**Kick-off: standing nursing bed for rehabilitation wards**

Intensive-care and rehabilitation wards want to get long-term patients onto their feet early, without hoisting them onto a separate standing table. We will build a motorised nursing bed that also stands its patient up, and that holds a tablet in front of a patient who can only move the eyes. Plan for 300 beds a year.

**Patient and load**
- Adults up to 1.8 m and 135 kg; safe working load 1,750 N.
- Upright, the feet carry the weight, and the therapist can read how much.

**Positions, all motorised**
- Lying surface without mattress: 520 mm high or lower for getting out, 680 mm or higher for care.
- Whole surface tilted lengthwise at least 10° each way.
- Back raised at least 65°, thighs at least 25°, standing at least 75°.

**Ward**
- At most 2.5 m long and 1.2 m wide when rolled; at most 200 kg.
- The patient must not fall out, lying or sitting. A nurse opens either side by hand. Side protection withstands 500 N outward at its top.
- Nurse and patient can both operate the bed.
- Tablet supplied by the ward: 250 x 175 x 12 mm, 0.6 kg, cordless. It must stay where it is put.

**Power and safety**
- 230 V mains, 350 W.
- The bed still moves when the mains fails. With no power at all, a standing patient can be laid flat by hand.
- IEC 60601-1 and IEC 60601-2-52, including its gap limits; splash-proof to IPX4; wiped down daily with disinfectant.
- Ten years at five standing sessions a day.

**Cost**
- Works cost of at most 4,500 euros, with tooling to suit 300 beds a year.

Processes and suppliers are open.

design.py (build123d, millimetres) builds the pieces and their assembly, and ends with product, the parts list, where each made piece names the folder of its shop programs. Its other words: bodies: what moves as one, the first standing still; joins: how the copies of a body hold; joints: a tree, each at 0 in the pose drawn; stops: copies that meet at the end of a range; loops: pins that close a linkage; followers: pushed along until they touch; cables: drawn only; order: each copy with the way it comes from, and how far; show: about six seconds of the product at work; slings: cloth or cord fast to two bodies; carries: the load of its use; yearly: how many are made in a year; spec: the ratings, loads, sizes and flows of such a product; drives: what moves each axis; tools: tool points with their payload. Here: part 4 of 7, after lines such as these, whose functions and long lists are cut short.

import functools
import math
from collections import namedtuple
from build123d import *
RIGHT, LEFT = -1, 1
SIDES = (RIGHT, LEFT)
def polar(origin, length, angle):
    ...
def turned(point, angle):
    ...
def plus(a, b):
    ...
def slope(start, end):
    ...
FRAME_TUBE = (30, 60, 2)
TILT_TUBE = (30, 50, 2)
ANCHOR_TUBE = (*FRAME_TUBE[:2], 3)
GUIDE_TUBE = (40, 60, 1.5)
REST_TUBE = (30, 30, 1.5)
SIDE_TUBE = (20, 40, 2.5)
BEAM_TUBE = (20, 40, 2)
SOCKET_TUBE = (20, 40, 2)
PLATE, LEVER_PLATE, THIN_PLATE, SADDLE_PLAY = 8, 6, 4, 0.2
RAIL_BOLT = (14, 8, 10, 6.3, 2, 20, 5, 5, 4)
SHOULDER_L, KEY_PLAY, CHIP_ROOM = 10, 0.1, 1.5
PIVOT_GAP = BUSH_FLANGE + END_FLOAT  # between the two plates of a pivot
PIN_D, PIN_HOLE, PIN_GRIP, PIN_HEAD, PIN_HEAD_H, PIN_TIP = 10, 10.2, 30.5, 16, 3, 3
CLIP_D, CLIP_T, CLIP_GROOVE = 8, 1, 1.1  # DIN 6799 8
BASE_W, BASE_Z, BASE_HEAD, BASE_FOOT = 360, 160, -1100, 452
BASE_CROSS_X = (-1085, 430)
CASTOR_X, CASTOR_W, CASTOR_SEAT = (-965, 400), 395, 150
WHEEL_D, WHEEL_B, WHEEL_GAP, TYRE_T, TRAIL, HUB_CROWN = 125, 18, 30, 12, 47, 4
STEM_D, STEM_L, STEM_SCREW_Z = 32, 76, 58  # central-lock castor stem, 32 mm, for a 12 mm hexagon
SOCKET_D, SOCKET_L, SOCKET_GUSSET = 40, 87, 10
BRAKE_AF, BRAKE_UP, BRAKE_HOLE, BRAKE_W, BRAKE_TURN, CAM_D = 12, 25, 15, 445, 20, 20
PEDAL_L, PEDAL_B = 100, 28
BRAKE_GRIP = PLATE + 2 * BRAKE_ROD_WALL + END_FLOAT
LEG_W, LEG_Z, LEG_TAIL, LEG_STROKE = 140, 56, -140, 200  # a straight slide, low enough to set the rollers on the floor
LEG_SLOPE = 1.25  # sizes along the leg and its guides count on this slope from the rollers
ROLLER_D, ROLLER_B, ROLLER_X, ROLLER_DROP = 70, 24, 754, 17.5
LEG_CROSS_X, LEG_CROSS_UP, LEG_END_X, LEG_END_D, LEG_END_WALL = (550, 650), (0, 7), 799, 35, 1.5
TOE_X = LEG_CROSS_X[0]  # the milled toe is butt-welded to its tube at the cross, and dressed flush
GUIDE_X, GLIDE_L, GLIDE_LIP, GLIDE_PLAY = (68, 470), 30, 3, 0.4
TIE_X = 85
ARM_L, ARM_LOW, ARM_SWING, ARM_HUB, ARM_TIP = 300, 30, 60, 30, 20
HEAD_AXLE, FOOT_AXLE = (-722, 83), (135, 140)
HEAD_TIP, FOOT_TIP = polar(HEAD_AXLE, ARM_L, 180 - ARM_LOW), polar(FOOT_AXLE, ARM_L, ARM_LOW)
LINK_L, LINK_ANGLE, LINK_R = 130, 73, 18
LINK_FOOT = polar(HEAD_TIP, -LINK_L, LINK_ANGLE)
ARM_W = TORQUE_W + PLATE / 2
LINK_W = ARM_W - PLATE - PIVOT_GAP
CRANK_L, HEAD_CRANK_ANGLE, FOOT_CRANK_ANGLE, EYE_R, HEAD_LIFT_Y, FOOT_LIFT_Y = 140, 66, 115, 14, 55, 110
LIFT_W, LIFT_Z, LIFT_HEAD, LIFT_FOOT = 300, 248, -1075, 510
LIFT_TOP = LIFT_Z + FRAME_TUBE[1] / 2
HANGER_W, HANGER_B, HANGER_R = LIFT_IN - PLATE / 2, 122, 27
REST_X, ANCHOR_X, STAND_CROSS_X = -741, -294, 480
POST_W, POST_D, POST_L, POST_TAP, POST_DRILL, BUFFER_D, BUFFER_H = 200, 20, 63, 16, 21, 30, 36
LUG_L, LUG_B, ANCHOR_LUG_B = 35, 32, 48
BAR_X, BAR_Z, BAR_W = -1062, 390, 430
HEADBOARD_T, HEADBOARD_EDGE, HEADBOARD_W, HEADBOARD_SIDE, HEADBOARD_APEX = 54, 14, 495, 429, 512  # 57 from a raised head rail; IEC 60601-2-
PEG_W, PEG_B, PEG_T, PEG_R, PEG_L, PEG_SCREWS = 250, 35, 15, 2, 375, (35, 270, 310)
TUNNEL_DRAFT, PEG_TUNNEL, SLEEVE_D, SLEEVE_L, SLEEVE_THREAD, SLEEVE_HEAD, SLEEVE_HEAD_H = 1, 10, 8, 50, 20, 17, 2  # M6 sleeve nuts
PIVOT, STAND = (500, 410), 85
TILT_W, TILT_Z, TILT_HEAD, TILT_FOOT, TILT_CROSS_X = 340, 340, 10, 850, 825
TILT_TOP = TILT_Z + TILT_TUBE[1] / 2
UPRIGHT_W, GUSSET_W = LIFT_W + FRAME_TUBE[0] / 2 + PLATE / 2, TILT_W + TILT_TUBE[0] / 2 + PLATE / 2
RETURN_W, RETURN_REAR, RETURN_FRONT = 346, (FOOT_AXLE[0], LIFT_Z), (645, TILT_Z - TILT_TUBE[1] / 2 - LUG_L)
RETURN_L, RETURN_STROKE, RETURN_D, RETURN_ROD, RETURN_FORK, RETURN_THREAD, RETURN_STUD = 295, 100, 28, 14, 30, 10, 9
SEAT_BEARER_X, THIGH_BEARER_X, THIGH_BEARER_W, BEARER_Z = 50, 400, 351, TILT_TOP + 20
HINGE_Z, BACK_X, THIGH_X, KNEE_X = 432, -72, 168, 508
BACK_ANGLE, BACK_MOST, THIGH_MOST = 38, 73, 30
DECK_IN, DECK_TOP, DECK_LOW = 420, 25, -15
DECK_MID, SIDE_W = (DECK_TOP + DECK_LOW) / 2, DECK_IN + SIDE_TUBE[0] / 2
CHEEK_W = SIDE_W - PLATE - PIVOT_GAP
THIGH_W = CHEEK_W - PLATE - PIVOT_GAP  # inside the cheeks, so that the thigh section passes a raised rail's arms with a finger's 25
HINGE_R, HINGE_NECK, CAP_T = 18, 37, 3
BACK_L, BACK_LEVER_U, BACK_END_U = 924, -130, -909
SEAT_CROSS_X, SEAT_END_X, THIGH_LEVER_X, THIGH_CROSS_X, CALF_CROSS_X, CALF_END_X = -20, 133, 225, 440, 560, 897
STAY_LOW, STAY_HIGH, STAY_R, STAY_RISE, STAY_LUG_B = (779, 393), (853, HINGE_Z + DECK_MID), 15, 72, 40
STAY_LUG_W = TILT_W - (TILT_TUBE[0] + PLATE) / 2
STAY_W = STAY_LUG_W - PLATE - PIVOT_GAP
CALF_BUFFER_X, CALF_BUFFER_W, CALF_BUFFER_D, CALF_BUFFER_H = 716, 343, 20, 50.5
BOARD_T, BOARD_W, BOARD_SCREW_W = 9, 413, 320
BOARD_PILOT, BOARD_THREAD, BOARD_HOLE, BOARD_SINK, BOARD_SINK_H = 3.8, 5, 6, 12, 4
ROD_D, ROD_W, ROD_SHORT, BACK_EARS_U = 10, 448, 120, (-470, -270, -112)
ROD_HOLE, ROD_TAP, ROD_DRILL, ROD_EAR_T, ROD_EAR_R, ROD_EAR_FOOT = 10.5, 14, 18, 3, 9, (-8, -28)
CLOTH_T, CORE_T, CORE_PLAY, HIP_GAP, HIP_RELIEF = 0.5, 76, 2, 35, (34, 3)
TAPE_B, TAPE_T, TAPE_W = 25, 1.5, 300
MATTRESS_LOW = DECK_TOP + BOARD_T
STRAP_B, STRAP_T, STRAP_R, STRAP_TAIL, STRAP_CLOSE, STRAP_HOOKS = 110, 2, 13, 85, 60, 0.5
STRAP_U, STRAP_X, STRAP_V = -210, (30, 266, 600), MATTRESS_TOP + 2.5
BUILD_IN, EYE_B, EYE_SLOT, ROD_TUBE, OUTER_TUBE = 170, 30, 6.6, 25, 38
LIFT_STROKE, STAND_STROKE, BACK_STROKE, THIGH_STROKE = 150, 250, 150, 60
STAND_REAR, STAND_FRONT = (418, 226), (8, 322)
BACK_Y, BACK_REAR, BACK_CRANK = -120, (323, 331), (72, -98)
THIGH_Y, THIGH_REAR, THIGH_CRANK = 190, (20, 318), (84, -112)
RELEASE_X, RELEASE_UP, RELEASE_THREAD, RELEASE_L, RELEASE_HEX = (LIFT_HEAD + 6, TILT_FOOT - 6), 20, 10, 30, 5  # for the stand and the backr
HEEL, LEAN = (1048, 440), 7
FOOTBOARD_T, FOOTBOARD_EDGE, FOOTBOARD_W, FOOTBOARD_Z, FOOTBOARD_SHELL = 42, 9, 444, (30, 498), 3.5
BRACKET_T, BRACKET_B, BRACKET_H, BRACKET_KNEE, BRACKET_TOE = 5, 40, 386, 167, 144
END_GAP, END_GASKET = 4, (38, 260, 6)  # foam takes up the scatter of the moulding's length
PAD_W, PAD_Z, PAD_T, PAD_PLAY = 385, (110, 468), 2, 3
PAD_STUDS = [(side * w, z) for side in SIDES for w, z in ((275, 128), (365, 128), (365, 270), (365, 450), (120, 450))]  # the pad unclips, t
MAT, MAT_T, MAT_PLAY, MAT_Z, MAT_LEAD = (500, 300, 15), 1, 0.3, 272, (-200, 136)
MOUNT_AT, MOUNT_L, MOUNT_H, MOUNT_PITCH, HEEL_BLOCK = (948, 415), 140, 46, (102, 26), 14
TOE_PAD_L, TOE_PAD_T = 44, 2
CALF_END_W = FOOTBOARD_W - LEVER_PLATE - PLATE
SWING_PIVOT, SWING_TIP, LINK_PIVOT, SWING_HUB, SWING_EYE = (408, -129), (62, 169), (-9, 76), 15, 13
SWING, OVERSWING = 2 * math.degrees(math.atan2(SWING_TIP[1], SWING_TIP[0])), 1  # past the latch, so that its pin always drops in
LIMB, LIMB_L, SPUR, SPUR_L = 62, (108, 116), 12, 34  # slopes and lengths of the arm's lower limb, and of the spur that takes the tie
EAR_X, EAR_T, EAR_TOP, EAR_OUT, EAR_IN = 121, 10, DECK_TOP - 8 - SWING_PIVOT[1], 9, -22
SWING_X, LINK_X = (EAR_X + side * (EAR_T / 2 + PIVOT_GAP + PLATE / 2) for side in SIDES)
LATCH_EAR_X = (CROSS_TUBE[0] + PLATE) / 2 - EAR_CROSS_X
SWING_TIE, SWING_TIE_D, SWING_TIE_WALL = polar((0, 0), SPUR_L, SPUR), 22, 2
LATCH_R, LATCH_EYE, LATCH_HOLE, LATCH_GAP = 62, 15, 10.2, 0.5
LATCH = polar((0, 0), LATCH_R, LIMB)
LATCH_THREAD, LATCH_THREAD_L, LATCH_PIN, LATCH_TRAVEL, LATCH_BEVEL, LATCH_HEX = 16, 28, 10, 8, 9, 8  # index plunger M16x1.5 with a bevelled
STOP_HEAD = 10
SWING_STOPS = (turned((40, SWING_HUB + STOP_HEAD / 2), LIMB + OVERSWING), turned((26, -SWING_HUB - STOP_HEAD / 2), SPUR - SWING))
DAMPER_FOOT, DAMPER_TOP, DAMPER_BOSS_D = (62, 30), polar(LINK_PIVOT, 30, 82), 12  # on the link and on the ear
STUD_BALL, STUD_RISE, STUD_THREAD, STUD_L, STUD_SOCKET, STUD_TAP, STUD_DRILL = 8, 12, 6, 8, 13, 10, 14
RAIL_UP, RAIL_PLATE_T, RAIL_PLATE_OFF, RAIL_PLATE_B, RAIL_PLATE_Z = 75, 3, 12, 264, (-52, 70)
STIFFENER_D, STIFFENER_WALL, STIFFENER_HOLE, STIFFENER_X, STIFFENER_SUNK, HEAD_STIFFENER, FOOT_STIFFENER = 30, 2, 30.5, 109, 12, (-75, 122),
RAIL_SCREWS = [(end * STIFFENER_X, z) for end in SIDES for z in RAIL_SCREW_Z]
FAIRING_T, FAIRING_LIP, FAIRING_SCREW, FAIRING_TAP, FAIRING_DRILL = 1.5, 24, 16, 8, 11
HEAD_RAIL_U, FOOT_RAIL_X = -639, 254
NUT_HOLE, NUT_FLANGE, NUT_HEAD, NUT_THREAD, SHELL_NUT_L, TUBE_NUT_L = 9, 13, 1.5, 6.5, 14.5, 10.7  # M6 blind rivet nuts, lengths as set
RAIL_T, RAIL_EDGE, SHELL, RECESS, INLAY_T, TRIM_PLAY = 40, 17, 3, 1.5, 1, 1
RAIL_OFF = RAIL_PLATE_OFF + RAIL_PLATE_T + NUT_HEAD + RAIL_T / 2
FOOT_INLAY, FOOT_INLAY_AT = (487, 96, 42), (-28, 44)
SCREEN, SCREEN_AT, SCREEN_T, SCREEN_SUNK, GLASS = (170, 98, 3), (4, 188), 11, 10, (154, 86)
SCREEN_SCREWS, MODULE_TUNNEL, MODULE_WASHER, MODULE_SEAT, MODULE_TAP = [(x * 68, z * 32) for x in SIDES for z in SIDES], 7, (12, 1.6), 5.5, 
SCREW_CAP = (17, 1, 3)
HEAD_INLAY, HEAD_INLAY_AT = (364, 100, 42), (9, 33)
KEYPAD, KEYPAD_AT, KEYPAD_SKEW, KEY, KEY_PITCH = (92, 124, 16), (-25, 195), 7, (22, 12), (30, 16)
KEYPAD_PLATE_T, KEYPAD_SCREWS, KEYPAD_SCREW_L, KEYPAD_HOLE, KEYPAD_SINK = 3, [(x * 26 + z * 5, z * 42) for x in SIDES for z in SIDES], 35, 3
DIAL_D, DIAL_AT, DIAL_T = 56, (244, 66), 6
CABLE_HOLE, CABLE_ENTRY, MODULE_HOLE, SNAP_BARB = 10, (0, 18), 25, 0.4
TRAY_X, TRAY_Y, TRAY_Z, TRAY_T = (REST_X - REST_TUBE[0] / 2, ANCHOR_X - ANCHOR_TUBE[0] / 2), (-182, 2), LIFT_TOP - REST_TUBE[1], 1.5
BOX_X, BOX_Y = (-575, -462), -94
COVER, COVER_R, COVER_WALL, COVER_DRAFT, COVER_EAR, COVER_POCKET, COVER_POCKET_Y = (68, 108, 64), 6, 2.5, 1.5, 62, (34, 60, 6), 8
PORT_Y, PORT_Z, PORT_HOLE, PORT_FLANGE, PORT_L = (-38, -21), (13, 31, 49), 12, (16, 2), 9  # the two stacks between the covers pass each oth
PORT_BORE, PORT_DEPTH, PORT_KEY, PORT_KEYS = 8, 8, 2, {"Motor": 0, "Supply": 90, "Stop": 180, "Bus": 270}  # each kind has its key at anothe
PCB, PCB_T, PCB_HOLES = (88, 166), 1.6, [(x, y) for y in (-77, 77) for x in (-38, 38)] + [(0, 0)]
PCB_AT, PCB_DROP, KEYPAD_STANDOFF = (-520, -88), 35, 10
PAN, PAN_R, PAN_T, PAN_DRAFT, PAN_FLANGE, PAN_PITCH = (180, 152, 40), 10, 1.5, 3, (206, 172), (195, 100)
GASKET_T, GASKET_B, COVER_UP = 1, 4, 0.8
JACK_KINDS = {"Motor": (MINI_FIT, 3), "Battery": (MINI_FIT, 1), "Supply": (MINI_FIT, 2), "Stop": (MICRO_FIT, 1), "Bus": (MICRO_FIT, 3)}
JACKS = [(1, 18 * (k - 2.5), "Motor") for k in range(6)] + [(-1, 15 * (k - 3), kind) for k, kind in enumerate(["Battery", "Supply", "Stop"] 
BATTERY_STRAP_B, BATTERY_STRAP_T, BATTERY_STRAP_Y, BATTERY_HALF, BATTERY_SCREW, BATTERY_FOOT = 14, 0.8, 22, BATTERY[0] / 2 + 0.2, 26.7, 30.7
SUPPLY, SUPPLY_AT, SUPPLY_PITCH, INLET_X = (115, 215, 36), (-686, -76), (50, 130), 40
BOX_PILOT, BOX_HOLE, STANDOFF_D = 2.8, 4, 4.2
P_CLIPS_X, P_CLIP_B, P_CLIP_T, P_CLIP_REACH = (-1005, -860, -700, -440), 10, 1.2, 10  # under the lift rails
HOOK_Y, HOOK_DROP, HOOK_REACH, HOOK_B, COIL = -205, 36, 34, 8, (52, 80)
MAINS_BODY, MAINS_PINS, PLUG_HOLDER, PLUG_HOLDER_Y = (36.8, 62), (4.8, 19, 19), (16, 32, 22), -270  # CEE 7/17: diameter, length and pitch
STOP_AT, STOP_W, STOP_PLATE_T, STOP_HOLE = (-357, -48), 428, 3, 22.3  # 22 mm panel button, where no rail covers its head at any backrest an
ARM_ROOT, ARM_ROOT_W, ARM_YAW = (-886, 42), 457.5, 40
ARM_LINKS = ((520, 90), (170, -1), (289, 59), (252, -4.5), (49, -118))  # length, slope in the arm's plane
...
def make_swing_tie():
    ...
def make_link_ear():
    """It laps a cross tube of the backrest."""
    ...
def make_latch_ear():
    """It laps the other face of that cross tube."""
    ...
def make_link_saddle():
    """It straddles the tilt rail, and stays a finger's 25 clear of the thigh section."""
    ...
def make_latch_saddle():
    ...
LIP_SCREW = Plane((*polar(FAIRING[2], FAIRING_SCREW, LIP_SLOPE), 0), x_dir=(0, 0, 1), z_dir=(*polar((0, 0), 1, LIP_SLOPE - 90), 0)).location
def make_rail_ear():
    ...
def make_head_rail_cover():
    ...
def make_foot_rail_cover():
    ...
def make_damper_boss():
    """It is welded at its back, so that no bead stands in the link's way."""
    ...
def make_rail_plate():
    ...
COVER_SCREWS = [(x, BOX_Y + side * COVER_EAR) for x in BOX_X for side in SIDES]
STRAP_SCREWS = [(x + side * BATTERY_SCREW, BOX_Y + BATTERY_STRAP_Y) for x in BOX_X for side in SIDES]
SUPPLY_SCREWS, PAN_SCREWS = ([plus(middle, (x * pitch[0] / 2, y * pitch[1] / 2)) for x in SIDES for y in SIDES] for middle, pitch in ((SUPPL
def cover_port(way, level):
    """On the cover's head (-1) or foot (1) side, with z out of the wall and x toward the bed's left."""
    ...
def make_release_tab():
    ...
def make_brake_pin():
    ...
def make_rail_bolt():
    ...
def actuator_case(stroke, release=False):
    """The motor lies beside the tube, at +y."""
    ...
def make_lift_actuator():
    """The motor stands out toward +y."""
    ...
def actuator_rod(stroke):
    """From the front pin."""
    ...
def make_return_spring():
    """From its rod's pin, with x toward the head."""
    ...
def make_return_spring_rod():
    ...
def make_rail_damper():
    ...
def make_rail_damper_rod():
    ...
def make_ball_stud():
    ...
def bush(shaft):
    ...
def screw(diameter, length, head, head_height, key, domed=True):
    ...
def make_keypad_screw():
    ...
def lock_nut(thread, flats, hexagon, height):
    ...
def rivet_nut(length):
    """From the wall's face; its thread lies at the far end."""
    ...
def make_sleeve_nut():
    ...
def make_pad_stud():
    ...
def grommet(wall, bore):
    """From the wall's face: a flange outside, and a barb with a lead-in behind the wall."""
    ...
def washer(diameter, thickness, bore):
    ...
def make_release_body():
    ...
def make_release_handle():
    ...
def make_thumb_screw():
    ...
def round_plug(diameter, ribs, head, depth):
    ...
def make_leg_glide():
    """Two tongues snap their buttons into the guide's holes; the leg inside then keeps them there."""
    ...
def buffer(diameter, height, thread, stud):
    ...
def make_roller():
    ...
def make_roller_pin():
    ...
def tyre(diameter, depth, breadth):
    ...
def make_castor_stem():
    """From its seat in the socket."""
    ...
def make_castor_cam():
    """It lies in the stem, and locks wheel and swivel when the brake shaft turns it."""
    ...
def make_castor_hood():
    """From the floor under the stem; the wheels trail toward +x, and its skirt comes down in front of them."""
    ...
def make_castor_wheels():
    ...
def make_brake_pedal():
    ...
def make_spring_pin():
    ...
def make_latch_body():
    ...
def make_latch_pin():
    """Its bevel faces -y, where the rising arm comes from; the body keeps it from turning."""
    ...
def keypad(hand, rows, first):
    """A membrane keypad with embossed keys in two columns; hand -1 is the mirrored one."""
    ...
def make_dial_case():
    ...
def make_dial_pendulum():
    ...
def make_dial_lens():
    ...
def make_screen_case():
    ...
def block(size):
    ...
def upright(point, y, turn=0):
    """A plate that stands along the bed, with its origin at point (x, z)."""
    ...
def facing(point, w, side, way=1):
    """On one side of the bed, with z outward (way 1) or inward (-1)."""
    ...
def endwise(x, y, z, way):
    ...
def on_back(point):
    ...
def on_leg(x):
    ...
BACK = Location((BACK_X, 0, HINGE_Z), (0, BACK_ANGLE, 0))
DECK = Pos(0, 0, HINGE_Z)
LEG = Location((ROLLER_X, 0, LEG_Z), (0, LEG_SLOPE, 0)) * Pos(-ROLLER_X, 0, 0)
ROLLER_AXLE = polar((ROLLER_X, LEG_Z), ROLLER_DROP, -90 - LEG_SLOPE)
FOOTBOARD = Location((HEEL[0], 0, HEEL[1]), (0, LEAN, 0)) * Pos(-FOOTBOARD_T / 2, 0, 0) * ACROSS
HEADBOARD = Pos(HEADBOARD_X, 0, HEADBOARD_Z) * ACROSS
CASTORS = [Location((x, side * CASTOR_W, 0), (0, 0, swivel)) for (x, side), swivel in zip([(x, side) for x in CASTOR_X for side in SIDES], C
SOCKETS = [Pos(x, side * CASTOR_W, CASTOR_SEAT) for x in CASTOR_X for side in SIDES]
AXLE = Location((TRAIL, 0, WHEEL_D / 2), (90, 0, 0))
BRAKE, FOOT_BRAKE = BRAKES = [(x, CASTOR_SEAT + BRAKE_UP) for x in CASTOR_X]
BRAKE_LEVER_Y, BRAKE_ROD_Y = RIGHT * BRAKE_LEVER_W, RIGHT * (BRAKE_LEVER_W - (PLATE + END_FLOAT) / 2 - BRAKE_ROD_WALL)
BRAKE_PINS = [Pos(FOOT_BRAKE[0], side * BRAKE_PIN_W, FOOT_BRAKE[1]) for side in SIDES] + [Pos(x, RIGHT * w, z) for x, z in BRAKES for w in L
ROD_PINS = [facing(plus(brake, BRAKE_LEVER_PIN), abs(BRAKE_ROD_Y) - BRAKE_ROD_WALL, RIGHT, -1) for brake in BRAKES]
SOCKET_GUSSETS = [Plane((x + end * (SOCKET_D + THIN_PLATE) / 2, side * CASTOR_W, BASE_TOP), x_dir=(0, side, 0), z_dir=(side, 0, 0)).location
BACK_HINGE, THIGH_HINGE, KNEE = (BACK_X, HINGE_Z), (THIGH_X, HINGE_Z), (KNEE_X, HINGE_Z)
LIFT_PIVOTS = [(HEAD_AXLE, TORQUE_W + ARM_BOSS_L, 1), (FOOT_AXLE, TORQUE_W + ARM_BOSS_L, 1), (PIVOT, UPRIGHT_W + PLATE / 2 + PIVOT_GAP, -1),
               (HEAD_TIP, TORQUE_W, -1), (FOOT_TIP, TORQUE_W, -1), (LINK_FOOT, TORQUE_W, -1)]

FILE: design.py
DECK_PIVOTS = [(hinge, w + PLATE / 2, 1) for hinge, w in ((BACK_HINGE, CHEEK_W), (THIGH_HINGE, THIGH_W), (KNEE, THIGH_W))] + [(end, STAY_LUG_W - PLATE / 2, -1) for end in (STAY_LOW, STAY_HIGH)]
LIFT_BOLTS = [facing(place, w, side, way) for place, w, way in LIFT_PIVOTS for side in SIDES]
DECK_BOLTS = [facing(place, w, side, way) for place, w, way in DECK_PIVOTS for side in SIDES]
IN_BUSH, BEHIND = Location((0, 0, PIVOT_GAP), (180, 0, 0)), Location((0, 0, -PLATE), (180, 0, 0))
HINGE_LUGS = [frame * Location((x, side * w, 0), (90, turn, 0)) for frame, x, w, turn in ((BACK, 0, SIDE_W, 0), (DECK, THIGH_X, THIGH_W, 180), (DECK, KNEE_X, THIGH_W, 0)) for side in SIDES]

# Actuators: rear pin, front pin, y, and the side that the motor lies on
HEAD_CRANK, FOOT_CRANK = polar(HEAD_AXLE, CRANK_L, HEAD_CRANK_ANGLE), polar(FOOT_AXLE, CRANK_L, FOOT_CRANK_ANGLE)
ANCHOR_REACH, TIE_REACH, LEG_REACH = (tube[0] / 2 + LUG_L for tube in (ANCHOR_TUBE, BEAM_TUBE, REST_TUBE))
ACTUATORS = {
    "head lift": ((ANCHOR_X - ANCHOR_REACH, LIFT_Z), HEAD_CRANK, HEAD_LIFT_Y, RIGHT),
    "foot lift": ((ANCHOR_X + ANCHOR_REACH, LIFT_Z), FOOT_CRANK, FOOT_LIFT_Y, RIGHT),
    "stand": (STAND_REAR, STAND_FRONT, 0, RIGHT),
    "backrest": (BACK_REAR, on_back(BACK_CRANK), BACK_Y, RIGHT),
    "thigh": (THIGH_REAR, plus(THIGH_HINGE, THIGH_CRANK), THIGH_Y, LEFT),
    "leg": (on_leg(TIE_X + TIE_REACH), on_leg(LEG_CROSS_X[0] - LEG_REACH), 0, RIGHT),
}


def actuator(name, end):
    rear, front, y, motor = ACTUATORS[name]
    x, z = (rear, front)[end]
    return Location((x, y, z), (0, -slope(rear, front), 0)) * Rot(0 if motor == LEFT else 180, 0, 0)


PIN_SIDES = {name: -pins[3] if name.endswith("lift") else pins[3] for name, pins in ACTUATORS.items()}  # a lift's gear case covers one end of its rear pin
PINS = [facing(ACTUATORS[name][end], side * ACTUATORS[name][2] + EYE_B / 2, side) for name, side in PIN_SIDES.items() for end in (0, 1)]
PINS += [facing(RETURN_FRONT, RETURN_W + EYE_B / 2, side) for side in SIDES]
CLIPS = [pin * Location((0, 0, -grip - (CLIP_GROOVE + CLIP_T) / 2), (0, 0, math.copysign(90, pin.y_axis.direction.Z))) for pins, grip in ((PINS, PIN_GRIP), (ROD_PINS, BRAKE_GRIP)) for pin in pins]  # open upward

RETURNS = [upright(RETURN_FRONT, side * RETURN_W, slope(RETURN_FRONT, RETURN_REAR)) for side in SIDES]
RETURN_BOLTS = [facing(RETURN_REAR, RETURN_W - SHOULDER_L / 2, side) for side in SIDES]

# Emergency releases; z is the way of the pull. The stand's is worked from behind the headboard, clear of the deck's path; the backrest's is under the left tilt rail's end
RELEASES = {"stand": Plane((RELEASE_X[0], LEFT * (LIFT_W + FRAME_TUBE[0] / 2 + RELEASE_UP), LIFT_Z), x_dir=(0, 0, 1), z_dir=(-1, 0, 0)).location,
            "backrest": Plane((RELEASE_X[1], LEFT * TILT_W, TILT_TOP - TILT_TUBE[1] - RELEASE_UP), x_dir=(0, -1, 0), z_dir=(1, 0, 0)).location}

# Rails: the mechanism's middle, side, raised or not
RAILS = [(BACK * Pos(HEAD_RAIL_U, 0, 0), RIGHT, False), (BACK * Pos(HEAD_RAIL_U, 0, 0), LEFT, True),
         (DECK * Pos(FOOT_RAIL_X, 0, 0), RIGHT, False), (DECK * Pos(FOOT_RAIL_X, 0, 0), LEFT, False)]


def swung(rail, point):
    return point if rail[2] else turned(point, -SWING)


def rail_point(rail, x, point):
    return x, rail[1] * (SWING_PIVOT[0] + point[0]), SWING_PIVOT[1] + point[1]


def crosswise(rail, x, point=(0, 0), swings=False):
    """A plate of the mechanism, square to the bed."""
    plane = Plane(rail_point(rail, x, point), x_dir=(0, rail[1], 0), z_dir=(rail[1], 0, 0))
    return rail[0] * plane.location * Rot(0, 0, -SWING if swings and not rail[2] else 0)


def lengthwise(rail, x, point, way):
    return rail[0] * endwise(*rail_point(rail, x, point), way)


def rail_plane(rail, off):
    """A plane of the rail, so far outside the arms' tips; +z points to the bed's right."""
    x, y, z = rail_point(rail, 0, plus(swung(rail, SWING_TIP), (off, RAIL_UP)))
    return rail[0] * upright((x, z), y)


def on_rail(rail, place, face, sunk=0):
    """On the rail's outer (face 1) or inner (-1) face, with z pointing away from it."""
    return rail_plane(rail, RAIL_OFF + face * (RAIL_T / 2 - sunk)) * Location((*place, 0), (0, 0 if face * rail[1] < 0 else 180, 0))


def rail_bolts(rail):
    """Two for the arms and two for the links, on the deck and then on the rail."""
    seats = [(-EAR_X, 1, (0, 0)), (EAR_X, -1, (0, 0)), (-EAR_X, -1, LINK_PIVOT), (EAR_X, 1, LINK_PIVOT)]
    return [lengthwise(rail, x + way * EAR_T / 2, plus(point, end), way) for end in ((0, 0), swung(rail, SWING_TIP)) for x, way, point in seats]


def damper_ends(rail):
    """The seats of its studs, on the link and on the rail; x points from the first to the second."""
    ends = plus(LINK_PIVOT, swung(rail, DAMPER_FOOT)), plus(swung(rail, SWING_TIP), DAMPER_TOP)
    foot, top = (Vector(rail_point(rail, -LINK_X - PLATE / 2, end)) for end in ends)
    return [rail[0] * Plane(seat, x_dir=top - foot, z_dir=(-1, 0, 0)).location for seat in (foot, top)]


RAIL_BOLTS = [place for rail in RAILS for place in rail_bolts(rail)]
DAMPERS, ON_BALL = [damper_ends(rail) for rail in RAILS], Pos(0, 0, STUD_RISE)
STIFFENER_SPANS = 4 * [HEAD_STIFFENER] + 4 * [FOOT_STIFFENER]
STIFFENERS = [on_rail(rail, (end * STIFFENER_X, 0), -1, RAIL_T / 2 - STIFFENER_OFF) for rail in RAILS for end in SIDES]
MODULE_SEATS = [on_rail(RAILS[2], place, -1, MODULE_SEAT) for place in SCREEN_FIXINGS]
FAIRINGS = [crosswise(rail, 0, swung(rail, SWING_TIP)) for rail in RAILS]
FAIRING_SCREWS = [place * Pos(0, 0, end * EAR_X) * LIP_SCREW * Pos(0, 0, FAIRING_T) for place in FAIRINGS for end in SIDES]
KEYPAD_TOPS, KEYPAD_NUT_TOPS = ([rail_plane(rail, RAIL_OFF) * Pos(*KEYPAD_AT, face * (RAIL_T / 2 - RECESS)) for rail in RAILS[:2]] for face in (1, -1))  # the plates' outer faces
LATCHES = [lengthwise(rail, PLATE / 2 + LATCH_GAP + LATCH_THREAD_L - SWING_X, LATCH, 1) * Rot(0, 0, 90 + rail[1] * LIMB) for rail in RAILS]
DIALS = [on_rail(rail, DIAL_AT, 1, DIAL_T) for rail in RAILS[:2]]
RAIL_NUTS = [on_rail(rail, place, -1) for rail in RAILS for place in RAIL_SCREWS]
PEG_NUTS = [HEADBOARD * Pos(*place, SLEEVE_L - HEADBOARD_T / 2) for place in PEG_FIXINGS]
BUFFER_NUTS = [Pos(CALF_BUFFER_X, side * CALF_BUFFER_W, TILT_TOP) for side in SIDES]
CLAMP_NUTS = [BACK * facing((u, DECK_MID), SIDE_W + SIDE_TUBE[0] / 2, side) for side in SIDES for u in CLAMP_BOLTS]
BOARD_SCREWS, BOARD_BOLTS = ([frame * Pos(x, side * BOARD_SCREW_W, MATTRESS_LOW - BOARD_SINK_H) for frame, x in rows for side in SIDES] for rows in (
    [*[(BACK, u) for u in BACK_CROSS_U], *[(DECK, x) for x in (*SEAT_BOARD[2], THIGH_CROSS_X, *CALF_BOARD[2])]], [(BACK, BACK_LEVER_U), (DECK, THIGH_LEVER_X)]))
STRAPS = [BACK * Pos(STRAP_U, 0, ROD_V)] + [DECK * Pos(x, 0, ROD_V) for x in STRAP_X]
PATCHES = [place * Rot(0, 0, 180 * layer) * Pos(0, PATCH_W, STRAP_V + layer * STRAP_LAYER + STRAP_T - ROD_V) for place in STRAPS for layer in (0, 1)]
RODS = [(BACK * endwise((BACK_EARS_U[0] + BACK_EARS_U[-1]) / 2, side * ROD_W, ROD_V, 1), ROD_LONG) for side in SIDES]
RODS += [(DECK * endwise(x, side * ROD_W, ROD_V, 1), ROD_SHORT) for x in STRAP_X for side in SIDES]
ROD_ENDS = [place * Rot(turn, 0, 0) * Pos(0, 0, length / 2) for place, length in RODS for turn in (180, 0)]
SEAT_EARS_X, THIGH_EARS_X, CALF_EARS_X = ([x + end * (ROD_SHORT - ROD_EAR_T) / 2 for end in SIDES] for x in STRAP_X)
IN_COVER = Pos(0, 0, MATTRESS_LOW + CLOTH_T)
TAPES = [frame * Pos(x, side * TAPE_W, MATTRESS_LOW) for frame, x in ((BACK, BACK_BOARD[3][0]), (DECK, SEAT_BOARD[3][0]), (DECK, THIGH_BOARD[3][0]), (DECK, CALF_BOARD[3][1])) for side in SIDES]
# The mains lead is clipped under the right lift rail and the stand's release cable under the left, both out of the lift arms' way
MAINS_CLIPS, RELEASE_CLIPS = ([Location((x, side * LIFT_W, LIFT_Z - FRAME_TUBE[1] / 2), (0, 180, 0)) for x in places] for side, places in ((RIGHT, P_CLIPS_X[:-1]), (LEFT, P_CLIPS_X[1:])))
MAINS_INLET = Pos(*plus(SUPPLY_AT, (INLET_X, RIGHT * SUPPLY[1] / 2)), TRAY_Z - TRAY_T - SUPPLY[2] / 2)
PLUG_PARK = Location((BAR_X, PLUG_HOLDER_Y, BAR_LOW), (0, 180, 0))
MAINS_PLUG = PLUG_PARK * Pos(0, 0, PLUG_HOLDER[2])
STOP_BUTTON = BACK * facing(STOP_AT, STOP_W, RIGHT)
PCB_Z, PAN_Z = TRAY_Z - PCB_DROP - PCB_T, TRAY_Z - TRAY_T - COVER_UP
BOARD = Location((*PCB_AT, PCB_Z), (0, 0, 90))
JACK_PLACES = [BOARD * Location((way * PCB[0] / 2, y, PCB_T), (0, 0, 0 if way > 0 else 180)) for way, y, _ in JACKS]
JACKS_OF = {kind: [place for place, socket in zip(JACK_PLACES, JACKS) if socket[2] == kind] for kind in JACK_KINDS}
COVERS = [Pos(x, BOX_Y, TRAY_Z + COVER_UP) for x in BOX_X]
# The board's plugs that are led out to each stack of sockets, from the head end and from below
STACKS = ((11, 12, 13), (9, 10, 8), (1, 2, 3), (6, 5, 4))
PORTS = {number: (k // 2, SIDES[k % 2], level) for k, stack in enumerate(STACKS) for level, number in enumerate(stack)}  # cover, side, level
PORT_PLACES = {number: COVERS[cover] * cover_port(way, level) for number, (cover, way, level) in PORTS.items()}
PORTS_OF = {kind: [PORT_PLACES[number] for number in sorted(PORTS) if JACKS[number - 1][2] == kind] for kind in PORT_KEYS}
ELBOWS_OF = {kind: [place * Pos(0, 0, PORT_FLANGE[1]) for place in places] for kind, places in PORTS_OF.items()}
BOX_SCREWS = [Location((*place, z), (turn, 0, 0)) for places, z, turn in ((COVER_SCREWS, TRAY_Z + COVER_UP + COVER_WALL, 0), (STRAP_SCREWS, TRAY_Z + BATTERY_STRAP_T, 0), (PAN_SCREWS, PAN_Z - PAN_T, 180))
              for place in places]
TREAD_ENDS = [facing(plus(HEEL, place), FOOTBOARD_W, side) for side in SIDES for place in TREAD_SCREWS]

# Tablet arm: each link's frame has its origin on the link's first knuckle and x along it
ROOT = BACK * upright(ARM_ROOT, RIGHT * ARM_ROOT_W)
ARM_PLANE = ROOT * Rot(0, ARM_YAW, 0)
KNUCKLES = [(0, 0)]
for link_length, link_slope in ARM_LINKS:
    KNUCKLES.append(polar(KNUCKLES[-1], link_length, link_slope))
LINKS = [ARM_PLANE * Location((*start, 0), (0, 0, angle)) for start, (_, angle) in zip(KNUCKLES, ARM_LINKS)]
FLIP, ALONG_X = Rot(180, 0, 0), Rot(0, 90, 0)
FOLDS = [ROOT * Rot(0, 0, 90), LINKS[1], LINKS[2], LINKS[3] * FLIP, LINKS[4] * FLIP]  # z from each bolt's head to its nut
BALL = (ARM_PLANE * Pos(*KNUCKLES[-1])).position
HOLDER = Location(BALL, (0, 90 - TABLET_SLOPE, 0)) * Rot(0, 0, 90)


def link_end(k):
    return LINKS[k] * Location((ARM_LINKS[k][0], 0, 0), (0, 0, 180))


def rod_ears(frame, places):
    return [frame * Plane((x, side * ROD_W, ROD_V), x_dir=(0, side, 0), z_dir=(side, 0, 0)).location for side in SIDES for x in places]


def copies(piece, places):
    return [place * piece for place in places]


if __name__ == "__main__":
    assembly = Compound(children=[
        *copies(make_base_rail(), [Pos(BASE_MID, s * BASE_W, BASE_Z) for s in SIDES]),  # Base rail

        *copies(make_base_cross(), [Location((x, 0, BASE_Z), (180, 0, 0)) for x in BASE_CROSS_X]),  # Base cross
        *copies(make_castor_socket(), SOCKETS),  # Castor socket
        *copies(make_socket_gusset(), SOCKET_GUSSETS),  # Socket gusset
        *copies(make_link_lug(), [upright(LINK_FOOT, s * ARM_W) for s in SIDES]),  # Link lug
        *copies(make_foot_lug(), [upright(FOOT_TIP, s * LINK_W) for s in SIDES]),  # Foot lug
        *copies(make_guide_hanger(), [upright((BASE_CROSS_X[1], BASE_LOW), s * (LEG_W + (GUIDE_TUBE[0] + THIN_PLATE) / 2)) for s in SIDES]),  # Guide hanger
        *copies(make_leg_guide(), [LEG * Pos(sum(GUIDE_X) / 2, s * LEG_W, 0) for s in SIDES]),  # Leg guide
        LEG * Pos(TIE_X, 0, 0) * FLIP * make_guide_tie(),  # Guide tie-1
        *copies(make_eye_lug(), [upright(ACTUATORS["leg"][end], 0, 180 * end - LEG_SLOPE) for end in (0, 1)] + [upright(RETURN_FRONT, s * RETURN_W, -90) for s in SIDES]),  # Eye lug
        *copies(make_leg_glide(), [LEG * endwise(x, s * LEG_W, 0, way) for x, way in zip(GUIDE_X, (-1, 1)) for s in SIDES]),  # Leg glide
        *copies(round_plug(SOCKET_D, STEM_D + 0.6, 4, 10), [place * Pos(0, 0, SOCKET_L) for place in SOCKETS]),  # Socket cap
        *copies(make_castor_stem(), SOCKETS),  # Castor stem
        *copies(make_castor_cam(), [upright(place, s * CASTOR_W) for place in BRAKES for s in SIDES]),  # Castor cam
        *copies(make_castor_hood(), CASTORS),  # Castor hood
        *copies(make_castor_wheels(), [place * AXLE for place in CASTORS]),  # Castor wheels
        *copies(tyre(WHEEL_D, TYRE_T, WHEEL_B), [place * AXLE * Pos(0, 0, s * (WHEEL_GAP + WHEEL_B) / 2) for place in CASTORS for s in SIDES]),  # Castor tyre
        upright(BRAKE, 0) * make_brake_shaft(),  # Brake shaft-1
        *copies(make_brake_pedal(), [upright(BRAKE, s * (BRAKE_W - PEDAL_B / 2 - 1)) for s in SIDES]),  # Brake pedal
        upright(FOOT_BRAKE, 0) * make_foot_shaft(),  # Foot shaft-1
        *copies(make_spring_pin(), BRAKE_PINS),  # Spring pin
        *copies(make_brake_lever(), [upright(place, BRAKE_LEVER_Y) for place in BRAKES]),  # Brake lever
        upright(plus((sum(CASTOR_X) / 2, BRAKE[1]), BRAKE_LEVER_PIN), BRAKE_ROD_Y) * make_brake_rod(),  # Brake rod-1
        *copies(make_brake_pin(), ROD_PINS),  # Brake pin

        *copies(make_leg_tube(), [LEG * Pos((LEG_TAIL + TOE_X) / 2, s * LEG_W, 0) for s in SIDES]),  # Leg tube
        *copies(make_leg_toe(), [LEG * Pos(LEG_END_X, s * LEG_W, 0) for s in SIDES]),  # Leg toe
        *copies(make_leg_nose(), [LEG * upright((LEG_END_X, 0), s * LEG_W) for s in SIDES]),  # Leg nose
        *copies(make_leg_cross(), [LEG * Pos(x, 0, z) * FLIP for x, z in zip(LEG_CROSS_X, LEG_CROSS_UP)]),  # Leg cross
        upright(on_leg(LEG_END_X), 0) * make_leg_end(),  # Leg end-1
        *copies(make_roller(), [upright(ROLLER_AXLE, s * LEG_W) for s in SIDES]),  # Roller
        *copies(tyre(ROLLER_D, 5, ROLLER_B - 3), [upright(ROLLER_AXLE, s * LEG_W) for s in SIDES]),  # Roller tyre
        *copies(make_roller_pin(), [upright(ROLLER_AXLE, s * LEG_W) for s in SIDES]),  # Roller pin

        *copies(make_torque_tube(), [upright(axle, 0) for axle in (HEAD_AXLE, FOOT_AXLE)]),  # Torque tube
        *copies(make_lift_arm(), [upright(axle, s * ARM_W, turn) for axle, turn in ((HEAD_AXLE, 180 - ARM_LOW), (FOOT_AXLE, ARM_LOW)) for s in SIDES]),  # Lift arm
        *copies(make_lift_crank(), [upright(HEAD_AXLE, HEAD_LIFT_Y, HEAD_CRANK_ANGLE), upright(FOOT_AXLE, FOOT_LIFT_Y, FOOT_CRANK_ANGLE)]),  # Lift crank
        *copies(make_arm_boss(), LIFT_BOLTS[:4]),  # Arm boss
        *copies(make_lift_link(), [upright(LINK_FOOT, s * LINK_W, LINK_ANGLE) for s in SIDES]),  # Lift link
        *copies(make_lift_rail(), [Pos(LIFT_MID, s * LIFT_W, LIFT_Z) for s in SIDES]),  # Lift rail
        Location((REST_X, 0, LIFT_TOP - REST_TUBE[1] / 2), (180, 0, 0)) * make_rest_cross(),  # Rest cross-1
        Location((ANCHOR_X, 0, LIFT_Z), (180, 0, 0)) * make_anchor_cross(),  # Anchor cross-1
        *copies(make_anchor_lug(), [upright(ACTUATORS[name][0], ACTUATORS[name][2], turn) for name, turn in (("head lift", 180), ("foot lift", 0))]),  # Anchor lug
        Location((STAND_CROSS_X, 0, LIFT_Z), (180, 0, 0)) * make_stand_cross(),  # Stand cross-1
        *copies(make_head_hanger(), [upright(HEAD_AXLE, s * HANGER_W) for s in SIDES]),  # Head hanger
        *copies(make_foot_hanger(), [upright(FOOT_AXLE, s * HANGER_W) for s in SIDES]),  # Foot hanger
        *copies(make_upright(), [upright(PIVOT, s * UPRIGHT_W) for s in SIDES]),  # Upright
        upright(STAND_REAR, 0) * make_stand_rear_lug(),  # Stand rear lug-1
        *copies(make_rest_post(), [Pos(REST_X, s * POST_W, LIFT_TOP + POST_L) for s in SIDES]),  # Rest post
        *copies(buffer(BUFFER_D, BUFFER_H, 8, 13), [Pos(REST_X, s * POST_W, LIFT_TOP + POST_L) for s in SIDES]),  # Back buffer
        *copies(make_bar_plate(), [upright((BAR_X, LIFT_TOP), s * LIFT_W) for s in SIDES]),  # Bar plate
        Pos(BAR_X, 0, BAR_Z) * make_head_bar(),  # Head bar-1
        *copies(make_peg_socket(), [Pos(PEG_SOCKET_X, s * PEG_W, BAR_Z) for s in SIDES]),  # Peg socket
        upright((BAR_X, BAR_LOW), HOOK_Y) * make_cord_hook(),  # Cord hook-1
        HEADBOARD * make_headboard(),  # Headboard-1
        *copies(make_headboard_peg(), [Pos(PEG_X, s * PEG_W, BAR_TOP) for s in SIDES]),  # Headboard peg
        *copies(make_sleeve_nut(), PEG_NUTS),  # Sleeve nut
        *copies(screw(6, 30, 10.5, 3.3, 4), [place * FLIP * Pos(0, 0, SLEEVE_L + PEG_T) for place in PEG_NUTS]),  # Peg screw
        *copies(make_thumb_screw(), [endwise(PEG_SOCKET_X - SOCKET_TUBE[0] / 2, s * PEG_W, BAR_Z, -1) for s in SIDES]),  # Thumb screw

        Pos(TILT_MID, RIGHT * TILT_W, TILT_Z) * make_tilt_rail_right(),  # Tilt rail right-1
        Pos(TILT_MID, LEFT * TILT_W, TILT_Z) * make_tilt_rail_left(),  # Tilt rail left-1
        Location((TILT_CROSS_X, 0, TILT_Z), (180, 0, 0)) * make_tilt_cross(),  # Tilt cross-1
        Pos(SEAT_BEARER_X, 0, BEARER_Z) * make_seat_bearer(),  # Seat bearer-1
        Pos(THIGH_BEARER_X, 0, BEARER_Z) * make_thigh_bearer(),  # Thigh bearer-1
        *copies(make_gusset(), [upright(PIVOT, s * GUSSET_W) for s in SIDES]),  # Gusset
        *copies(make_stand_boss(), LIFT_BOLTS[4:6]),  # Stand boss
        *copies(make_boss_prop(), [upright(PIVOT, s * (TILT_W - PLATE)) for s in SIDES]),  # Boss prop
        *copies(make_return_boss(), RETURN_BOLTS),  # Return boss
        *copies(make_return_link(), RETURNS),  # Return link
        *copies(make_return_socket(), [place * endwise(RETURN_L, 0, 0, -1) for place in RETURNS]),  # Return socket
        *copies(make_return_spring(), RETURNS),  # Return spring
        *copies(make_return_spring_rod(), RETURNS),  # Return spring rod
        upright(STAND_FRONT, 0) * make_stand_front_lug(),  # Stand front lug-1
        upright(THIGH_REAR, THIGH_Y) * make_thigh_rear_lug(),  # Thigh rear lug-1
        upright(BACK_REAR, BACK_Y) * make_back_rear_lug(),  # Back rear lug-1
        *copies(make_seat_cheek(), [upright(BACK_HINGE, s * CHEEK_W) for s in SIDES]),  # Seat cheek
        *copies(make_stay_lug(), [upright(STAY_LOW, s * STAY_LUG_W) for s in SIDES]),  # Stay lug
        *copies(make_stay_boss(), DECK_BOLTS[8:]),  # Stay boss
        *copies(make_calf_stay(), [upright(STAY_LOW, s * STAY_W, slope(STAY_LOW, STAY_HIGH)) for s in SIDES]),  # Calf stay
        *copies(buffer(CALF_BUFFER_D, CALF_BUFFER_H, 6, 14), [place * Pos(0, 0, NUT_HEAD) for place in BUFFER_NUTS]),  # Calf buffer

        *copies(make_back_side(), [BACK * Location((BACK_MID, s * SIDE_W, DECK_MID), (90 + 90 * s, 0, 0)) for s in SIDES]),  # Back side
        *copies(make_thigh_side(), [DECK * Pos((THIGH_X + KNEE_X) / 2, s * THIGH_W, DECK_MID) for s in SIDES]),  # Thigh side
        *copies(make_deck_cross(), [BACK * Pos(u, 0, DECK_MID) for u in BACK_CROSS_U]),  # Deck cross
        *copies(make_seat_cross(), [DECK * Pos(x, 0, DECK_MID) for x in SEAT_BOARD[2]]),  # Seat cross
        DECK * Pos(THIGH_CROSS_X, 0, DECK_TOP - REST_TUBE[1] / 2) * make_knee_cross(),  # Knee cross-1
        DECK * Pos(CALF_CROSS_X, 0, DECK_MID) * make_calf_cross(),  # Calf cross-1
        BACK * Pos(BACK_LEVER_U, 0, DECK_MID) * make_lever_cross(),  # Lever cross-1
        DECK * Pos(THIGH_LEVER_X, 0, DECK_MID) * make_thigh_cross(),  # Thigh cross-1
        DECK * Pos(CALF_END_X, 0, DECK_MID) * make_calf_end(),  # Calf end-1
        *copies(make_calf_beam(), [DECK * Pos(sum(CALF_BEAM_X) / 2, s * TILT_W, DECK_MID) for s in SIDES]),  # Calf beam
        *copies(make_rest_beam(), [BACK * Pos(HEAD_RAIL_U, s * POST_W, REST_BEAM_V) for s in SIDES]),  # Rest beam
        *copies(make_side_cap(), [place * endwise(CAP_T / 2 - HINGE_NECK, DECK_MID, 0, 1) for place in HINGE_LUGS]),  # Side cap
        *copies(make_hinge_lug(), HINGE_LUGS[:2]),  # Hinge lug
        *copies(make_thigh_lug(), HINGE_LUGS[2:]),  # Thigh lug
        BACK * upright((0, 0), BACK_Y) * make_back_lever(),  # Back lever-1
        upright(THIGH_HINGE, THIGH_Y) * make_thigh_lever(),  # Thigh lever-1
        *copies(make_calf_cheek(), [upright(KNEE, s * CHEEK_W) for s in SIDES]),  # Calf cheek
        *copies(make_back_ear(), rod_ears(BACK, BACK_EARS_U)),  # Back ear
        *copies(make_cheek_ear(), rod_ears(DECK, SEAT_EARS_X) + rod_ears(DECK, CALF_EARS_X)),  # Cheek ear
        *copies(make_thigh_ear(), rod_ears(DECK, THIGH_EARS_X)),  # Thigh ear
        *copies(make_long_rod(), [place for place, _ in RODS[:2]]),  # Long rod
        *copies(make_short_rod(), [place for place, _ in RODS[2:]]),  # Short rod
        *copies(washer(WASHER_D, WASHER_T, 6.4), ROD_ENDS),  # Rod washer
        *copies(screw(6, 12, 10.5, 3.3, 4), [place * Pos(0, 0, WASHER_T) for place in ROD_ENDS]),  # Rod screw
        BACK * Pos(0, 0, MATTRESS_LOW) * make_back_board(),  # Back board-1
        DECK * Pos(0, 0, MATTRESS_LOW) * make_seat_board(),  # Seat board-1
        DECK * Pos(0, 0, MATTRESS_LOW) * make_thigh_board(),  # Thigh board-1
        DECK * Pos(0, 0, MATTRESS_LOW) * make_calf_board(),  # Calf board-1
        *copies(screw(4.8, 16, 9.1, 4, 3), BOARD_SCREWS),  # Board screw
        *copies(screw(5, 12, 9.5, 2.75, 3), BOARD_BOLTS),  # Board bolt
        BACK * IN_COVER * make_back_core(),  # Back core-1
        DECK * IN_COVER * make_seat_core(),  # Seat core-1
        DECK * IN_COVER * make_thigh_core(),  # Thigh core-1
        DECK * IN_COVER * make_calf_core(),  # Calf core-1
        DECK * make_back_cover(),  # Back cover-1
        DECK * make_seat_cover(),  # Seat cover-1
        DECK * make_calf_cover(),  # Calf cover-1
        *copies(make_mattress_tape(), TAPES),  # Mattress tape
        *copies(make_under_strap(), STRAPS),  # Under strap
        *copies(make_over_strap(), [place * Rot(0, 0, 180) for place in STRAPS]),  # Over strap
        *copies(make_strap_patch(), PATCHES),  # Strap patch

        *copies(make_bracket_mount(), [upright(MOUNT_AT, s * (CALF_END_W + PLATE / 2)) for s in SIDES]),  # Bracket mount
        *copies(make_bracket_foot(), [upright(MOUNT_AT, s * (FOOTBOARD_W - LEVER_PLATE / 2)) for s in SIDES]),  # Bracket foot
        *copies(make_toe_pad(), [upright(MOUNT_AT, s * (FOOTBOARD_W + TOE_PAD_T / 2)) for s in SIDES]),  # Toe pad
        *copies(make_heel_block(), [upright(plus(MOUNT_AT, (MOUNT_L / 2 + 4, 0)), s * (FOOTBOARD_W + PLATE / 2)) for s in SIDES]),  # Heel block
        *copies(make_foot_bracket(), [upright(HEEL, s * (FOOTBOARD_W + BRACKET_T / 2)) for s in SIDES]),  # Foot bracket
        FOOTBOARD * make_footboard(),  # Footboard-1
        FOOTBOARD * Pos(0, sum(PAD_Z) / 2, RECESS - (FOOTBOARD_T + PAD_T) / 2) * make_tread_pad(),  # Tread pad-1
        *copies(make_pad_stud(), [FOOTBOARD * Pos(*place, RECESS + MAT_T - FOOTBOARD_T / 2) * FLIP for place in PAD_STUDS]),  # Pad stud
        *copies(make_tread_bar(), [upright(plus(HEEL, place), 0) for place in TREAD_SCREWS]),  # Tread bar
        *copies(make_tread_plug(), TREAD_ENDS),  # Tread plug
        *copies(make_end_gasket(), [FOOTBOARD * Location((s * (FOOTBOARD_W - END_GASKET[2] / 2), TREAD_MIDDLE, 0), (0, 90, 0)) for s in SIDES]),  # End gasket
        FOOTBOARD * Pos(0, MAT_Z, RECESS + (MAT_T - FOOTBOARD_T) / 2) * plate(panel(MAT, (0, 0)), MAT_T),  # Force mat-1
        FOOTBOARD * Location((MAT_LEAD[0], FOOTBOARD_Z[0], 0), (90, 0, 0)) * grommet(FOOTBOARD_SHELL, 5),  # Footboard grommet-1
        *copies(screw(8, 20, 14, 4.4, 5), [place * Pos(0, 0, BRACKET_T) for place in TREAD_ENDS]),  # Tread screw
        *copies(screw(8, 16, 14, 4.4, 5), [facing(plus(MOUNT_AT, place), FOOTBOARD_W + TOE_PAD_T * (place[0] < 0), s) for s in SIDES for place in MOUNT_SCREWS]),  # Bracket screw

        *copies(make_link_ear(), [crosswise(rail, end * EAR_X) for rail in RAILS[:2] for end in SIDES]),  # Link ear
        *copies(make_latch_ear(), [crosswise(rail, LATCH_EAR_X) for rail in RAILS[:2]]),  # Latch ear
        *copies(make_link_saddle(), [crosswise(rail, end * EAR_X) for rail in RAILS[2:] for end in SIDES]),  # Link saddle
        *copies(make_latch_saddle(), [crosswise(rail, LATCH_EAR_X) for rail in RAILS[2:]]),  # Latch saddle
        *copies(make_swing_arm(), [crosswise(rail, x, swings=True) for rail in RAILS for x in (-SWING_X, SWING_X)]),  # Swing arm
        *copies(make_swing_tie(), [crosswise(rail, 0, swung(rail, SWING_TIE), True) for rail in RAILS]),  # Swing tie
        *copies(make_guide_link(), [crosswise(rail, end * LINK_X, LINK_PIVOT, True) for rail in RAILS for end in SIDES]),  # Guide link
        *copies(make_rail_ear(), [crosswise(rail, x, swung(rail, SWING_TIP)) for rail in RAILS for x in (-EAR_X, EAR_X)]),  # Rail ear
        *copies(make_rail_plate(), [rail_plane(rail, RAIL_PLATE_OFF + RAIL_PLATE_T / 2) for rail in RAILS]),  # Rail plate
        *copies(make_damper_boss(), [top for _, top in DAMPERS]),  # Damper boss
        *copies(make_ball_stud(), [end for ends in DAMPERS for end in ends]),  # Ball stud
        *copies(make_rail_damper(), [foot * ON_BALL for foot, _ in DAMPERS]),  # Rail damper
        *copies(make_rail_damper_rod(), [top * ON_BALL for _, top in DAMPERS]),  # Rail damper rod
        *copies(make_rail_bolt(), RAIL_BOLTS + RETURN_BOLTS),  # Rail bolt
        *copies(bush(RAIL_BOLT[0]), [place * IN_BUSH for place in RAIL_BOLTS]),  # Rail bush
        *copies(screw(6, 8, STOP_HEAD, 6, 5, False), [lengthwise(rail, EAR_X - EAR_T / 2, place, -1) for rail in RAILS for place in SWING_STOPS]),  # Stop screw

        *copies(make_latch_body(), LATCHES),  # Latch body
        *copies(make_latch_pin(), LATCHES),  # Latch pin
        *copies(lock_nut(LATCH_THREAD, 24, 8, 8), [lengthwise(rail, LATCH_EAR_X + PLATE / 2, LATCH, 1) for rail in RAILS]),  # Latch nut
        rail_plane(RAILS[0], RAIL_OFF) * make_head_rail_right(),  # Head rail right-1
        rail_plane(RAILS[1], RAIL_OFF) * make_head_rail_left(),  # Head rail left-1
        rail_plane(RAILS[2], RAIL_OFF) * make_foot_rail_right(),  # Foot rail right-1
        rail_plane(RAILS[3], RAIL_OFF) * make_foot_rail_left(),  # Foot rail left-1
        *copies(make_head_stiffener(), STIFFENERS[:4]),  # Head stiffener
        *copies(make_foot_stiffener(), STIFFENERS[4:]),  # Foot stiffener
        *copies(round_plug(STIFFENER_D, STIFFENER_D - 2 * STIFFENER_WALL + 0.6, 4, 10), [place * Location((0, low, 0), (90, 0, 0)) for place, (low, _) in zip(STIFFENERS, STIFFENER_SPANS)]),  # Stiffener plug
        *copies(make_head_rail_cover(), FAIRINGS[:2]),  # Head rail cover
        *copies(make_foot_rail_cover(), FAIRINGS[2:]),  # Foot rail cover
        *copies(screw(4, 8, 7.6, 2.2, 2.5), FAIRING_SCREWS),  # Rail cover screw
        *copies(rivet_nut(SHELL_NUT_L), RAIL_NUTS),  # Rivet nut
        *copies(rivet_nut(TUBE_NUT_L), BUFFER_NUTS + CLAMP_NUTS),  # Tube nut
        *copies(screw(6, 20, 10.5, 3.3, 4), [place * Pos(0, 0, NUT_HEAD + RAIL_PLATE_T) for place in RAIL_NUTS]),  # Rail screw
        *copies(grommet(SHELL, 5), [on_rail(rail, CABLE_ENTRY, -1) for rail in RAILS[:3]]),  # Rail grommet
        *copies(make_head_inlay(), [on_rail(rail, HEAD_INLAY_AT, 1, RECESS - INLAY_T / 2) for rail in RAILS[:2]]),  # Head inlay
        *copies(make_foot_inlay(), [on_rail(rail, FOOT_INLAY_AT, 1, RECESS - INLAY_T / 2) for rail in RAILS[2:]]),  # Foot inlay
        *copies(make_keypad_gasket(), [rail_plane(rail, RAIL_OFF) * Pos(*KEYPAD_AT, face * (RAIL_T / 2 - KEYPAD_SUNK + GASKET_T / 2)) for rail in RAILS[:2] for face in (1, -1)]),  # Keypad gasket
        *copies(make_keypad_plate(), [top * Pos(0, 0, -KEYPAD_PLATE_T / 2) for top in KEYPAD_TOPS]),  # Keypad plate
        *copies(make_keypad_nut_plate(), [top * Pos(0, 0, KEYPAD_PLATE_T / 2) for top in KEYPAD_NUT_TOPS]),  # Keypad nut plate
        *copies(washer(STANDOFF_D, KEYPAD_STANDOFF, 3), [top * Pos(*place) for top in KEYPAD_NUT_TOPS for place in KEYPAD_SCREWS]),  # Keypad standoff
        *copies(make_keypad_screw(), [top * Pos(*place, -0.05) for top in KEYPAD_TOPS for place in KEYPAD_SCREWS]),  # Keypad screw
        on_rail(RAILS[0], KEYPAD_AT, 1, RECESS) * keypad(1, 6, 40),  # Nurse keypad right-1
        on_rail(RAILS[1], KEYPAD_AT, 1, RECESS) * keypad(-1, 6, 40),  # Nurse keypad left-1
        on_rail(RAILS[0], KEYPAD_AT, -1, RECESS) * keypad(-1, 4, 40),  # Patient keypad right-1
        on_rail(RAILS[1], KEYPAD_AT, -1, RECESS) * keypad(1, 4, 40),  # Patient keypad left-1
        *copies(make_dial_case(), DIALS),  # Dial case
        *copies(make_dial_pendulum(), [place * Location((0, 0, 1.75), (0, 0, -rail[1] * BACK_ANGLE)) for place, rail in zip(DIALS, RAILS)]),  # Dial pendulum
        *copies(make_dial_lens(), [place * Pos(0, 0, DIAL_T - 1) for place in DIALS]),  # Dial lens
        on_rail(RAILS[2], SCREEN_AT, 1, SCREEN_SUNK - GASKET_T / 2) * make_screen_gasket(),  # Screen gasket-1
        on_rail(RAILS[2], SCREEN_AT, 1, SCREEN_SUNK - COVER_UP) * make_screen_case(),  # Screen case-1
        on_rail(RAILS[2], SCREEN_AT, 1, SCREEN_SUNK - COVER_UP - SCREEN_T + 1) * block((*GLASS, 1)),  # Screen glass-1
        *copies(washer(*MODULE_WASHER, 4.3), MODULE_SEATS),  # Module washer
        *copies(screw(4, 35, 8, 3.1, 2.5), [place * Pos(0, 0, MODULE_WASHER[1]) for place in MODULE_SEATS]),  # Screen screw
        *copies(round_plug(SCREW_CAP[0], MODULE_WASHER[0] + 2 * TRIM_PLAY + 0.6, *SCREW_CAP[1:]), [place * Pos(0, 0, MODULE_SEAT) for place in MODULE_SEATS]),  # Screw cap

        *copies(make_lift_actuator(), [actuator("head lift", 0), actuator("foot lift", 0)]),  # Lift actuator
        *copies(actuator_rod(LIFT_STROKE), [actuator("head lift", 1), actuator("foot lift", 1)]),  # Lift actuator rod
        actuator("stand", 0) * actuator_case(STAND_STROKE, True),  # Stand actuator-1
        actuator("stand", 1) * actuator_rod(STAND_STROKE),  # Stand actuator rod-1
        actuator("backrest", 0) * actuator_case(BACK_STROKE, True),  # Back actuator-1
        actuator("backrest", 1) * actuator_rod(BACK_STROKE),  # Back actuator rod-1
        actuator("thigh", 0) * actuator_case(THIGH_STROKE),  # Thigh actuator-1
        actuator("thigh", 1) * actuator_rod(THIGH_STROKE),  # Thigh actuator rod-1
        actuator("leg", 0) * actuator_case(LEG_STROKE),  # Leg actuator-1
        actuator("leg", 1) * actuator_rod(LEG_STROKE),  # Leg actuator rod-1
        *copies(make_release_tab(), [place * Pos(0, 0, -THIN_PLATE / 2) for place in RELEASES.values()]),  # Release tab
        *copies(make_release_body(), RELEASES.values()),  # Release body
        *copies(make_release_handle(), RELEASES.values()),  # Release handle
        *copies(lock_nut(RELEASE_THREAD, 16, 5, 5), [place * FLIP * Pos(0, 0, THIN_PLATE) for place in RELEASES.values()]),  # Release nut
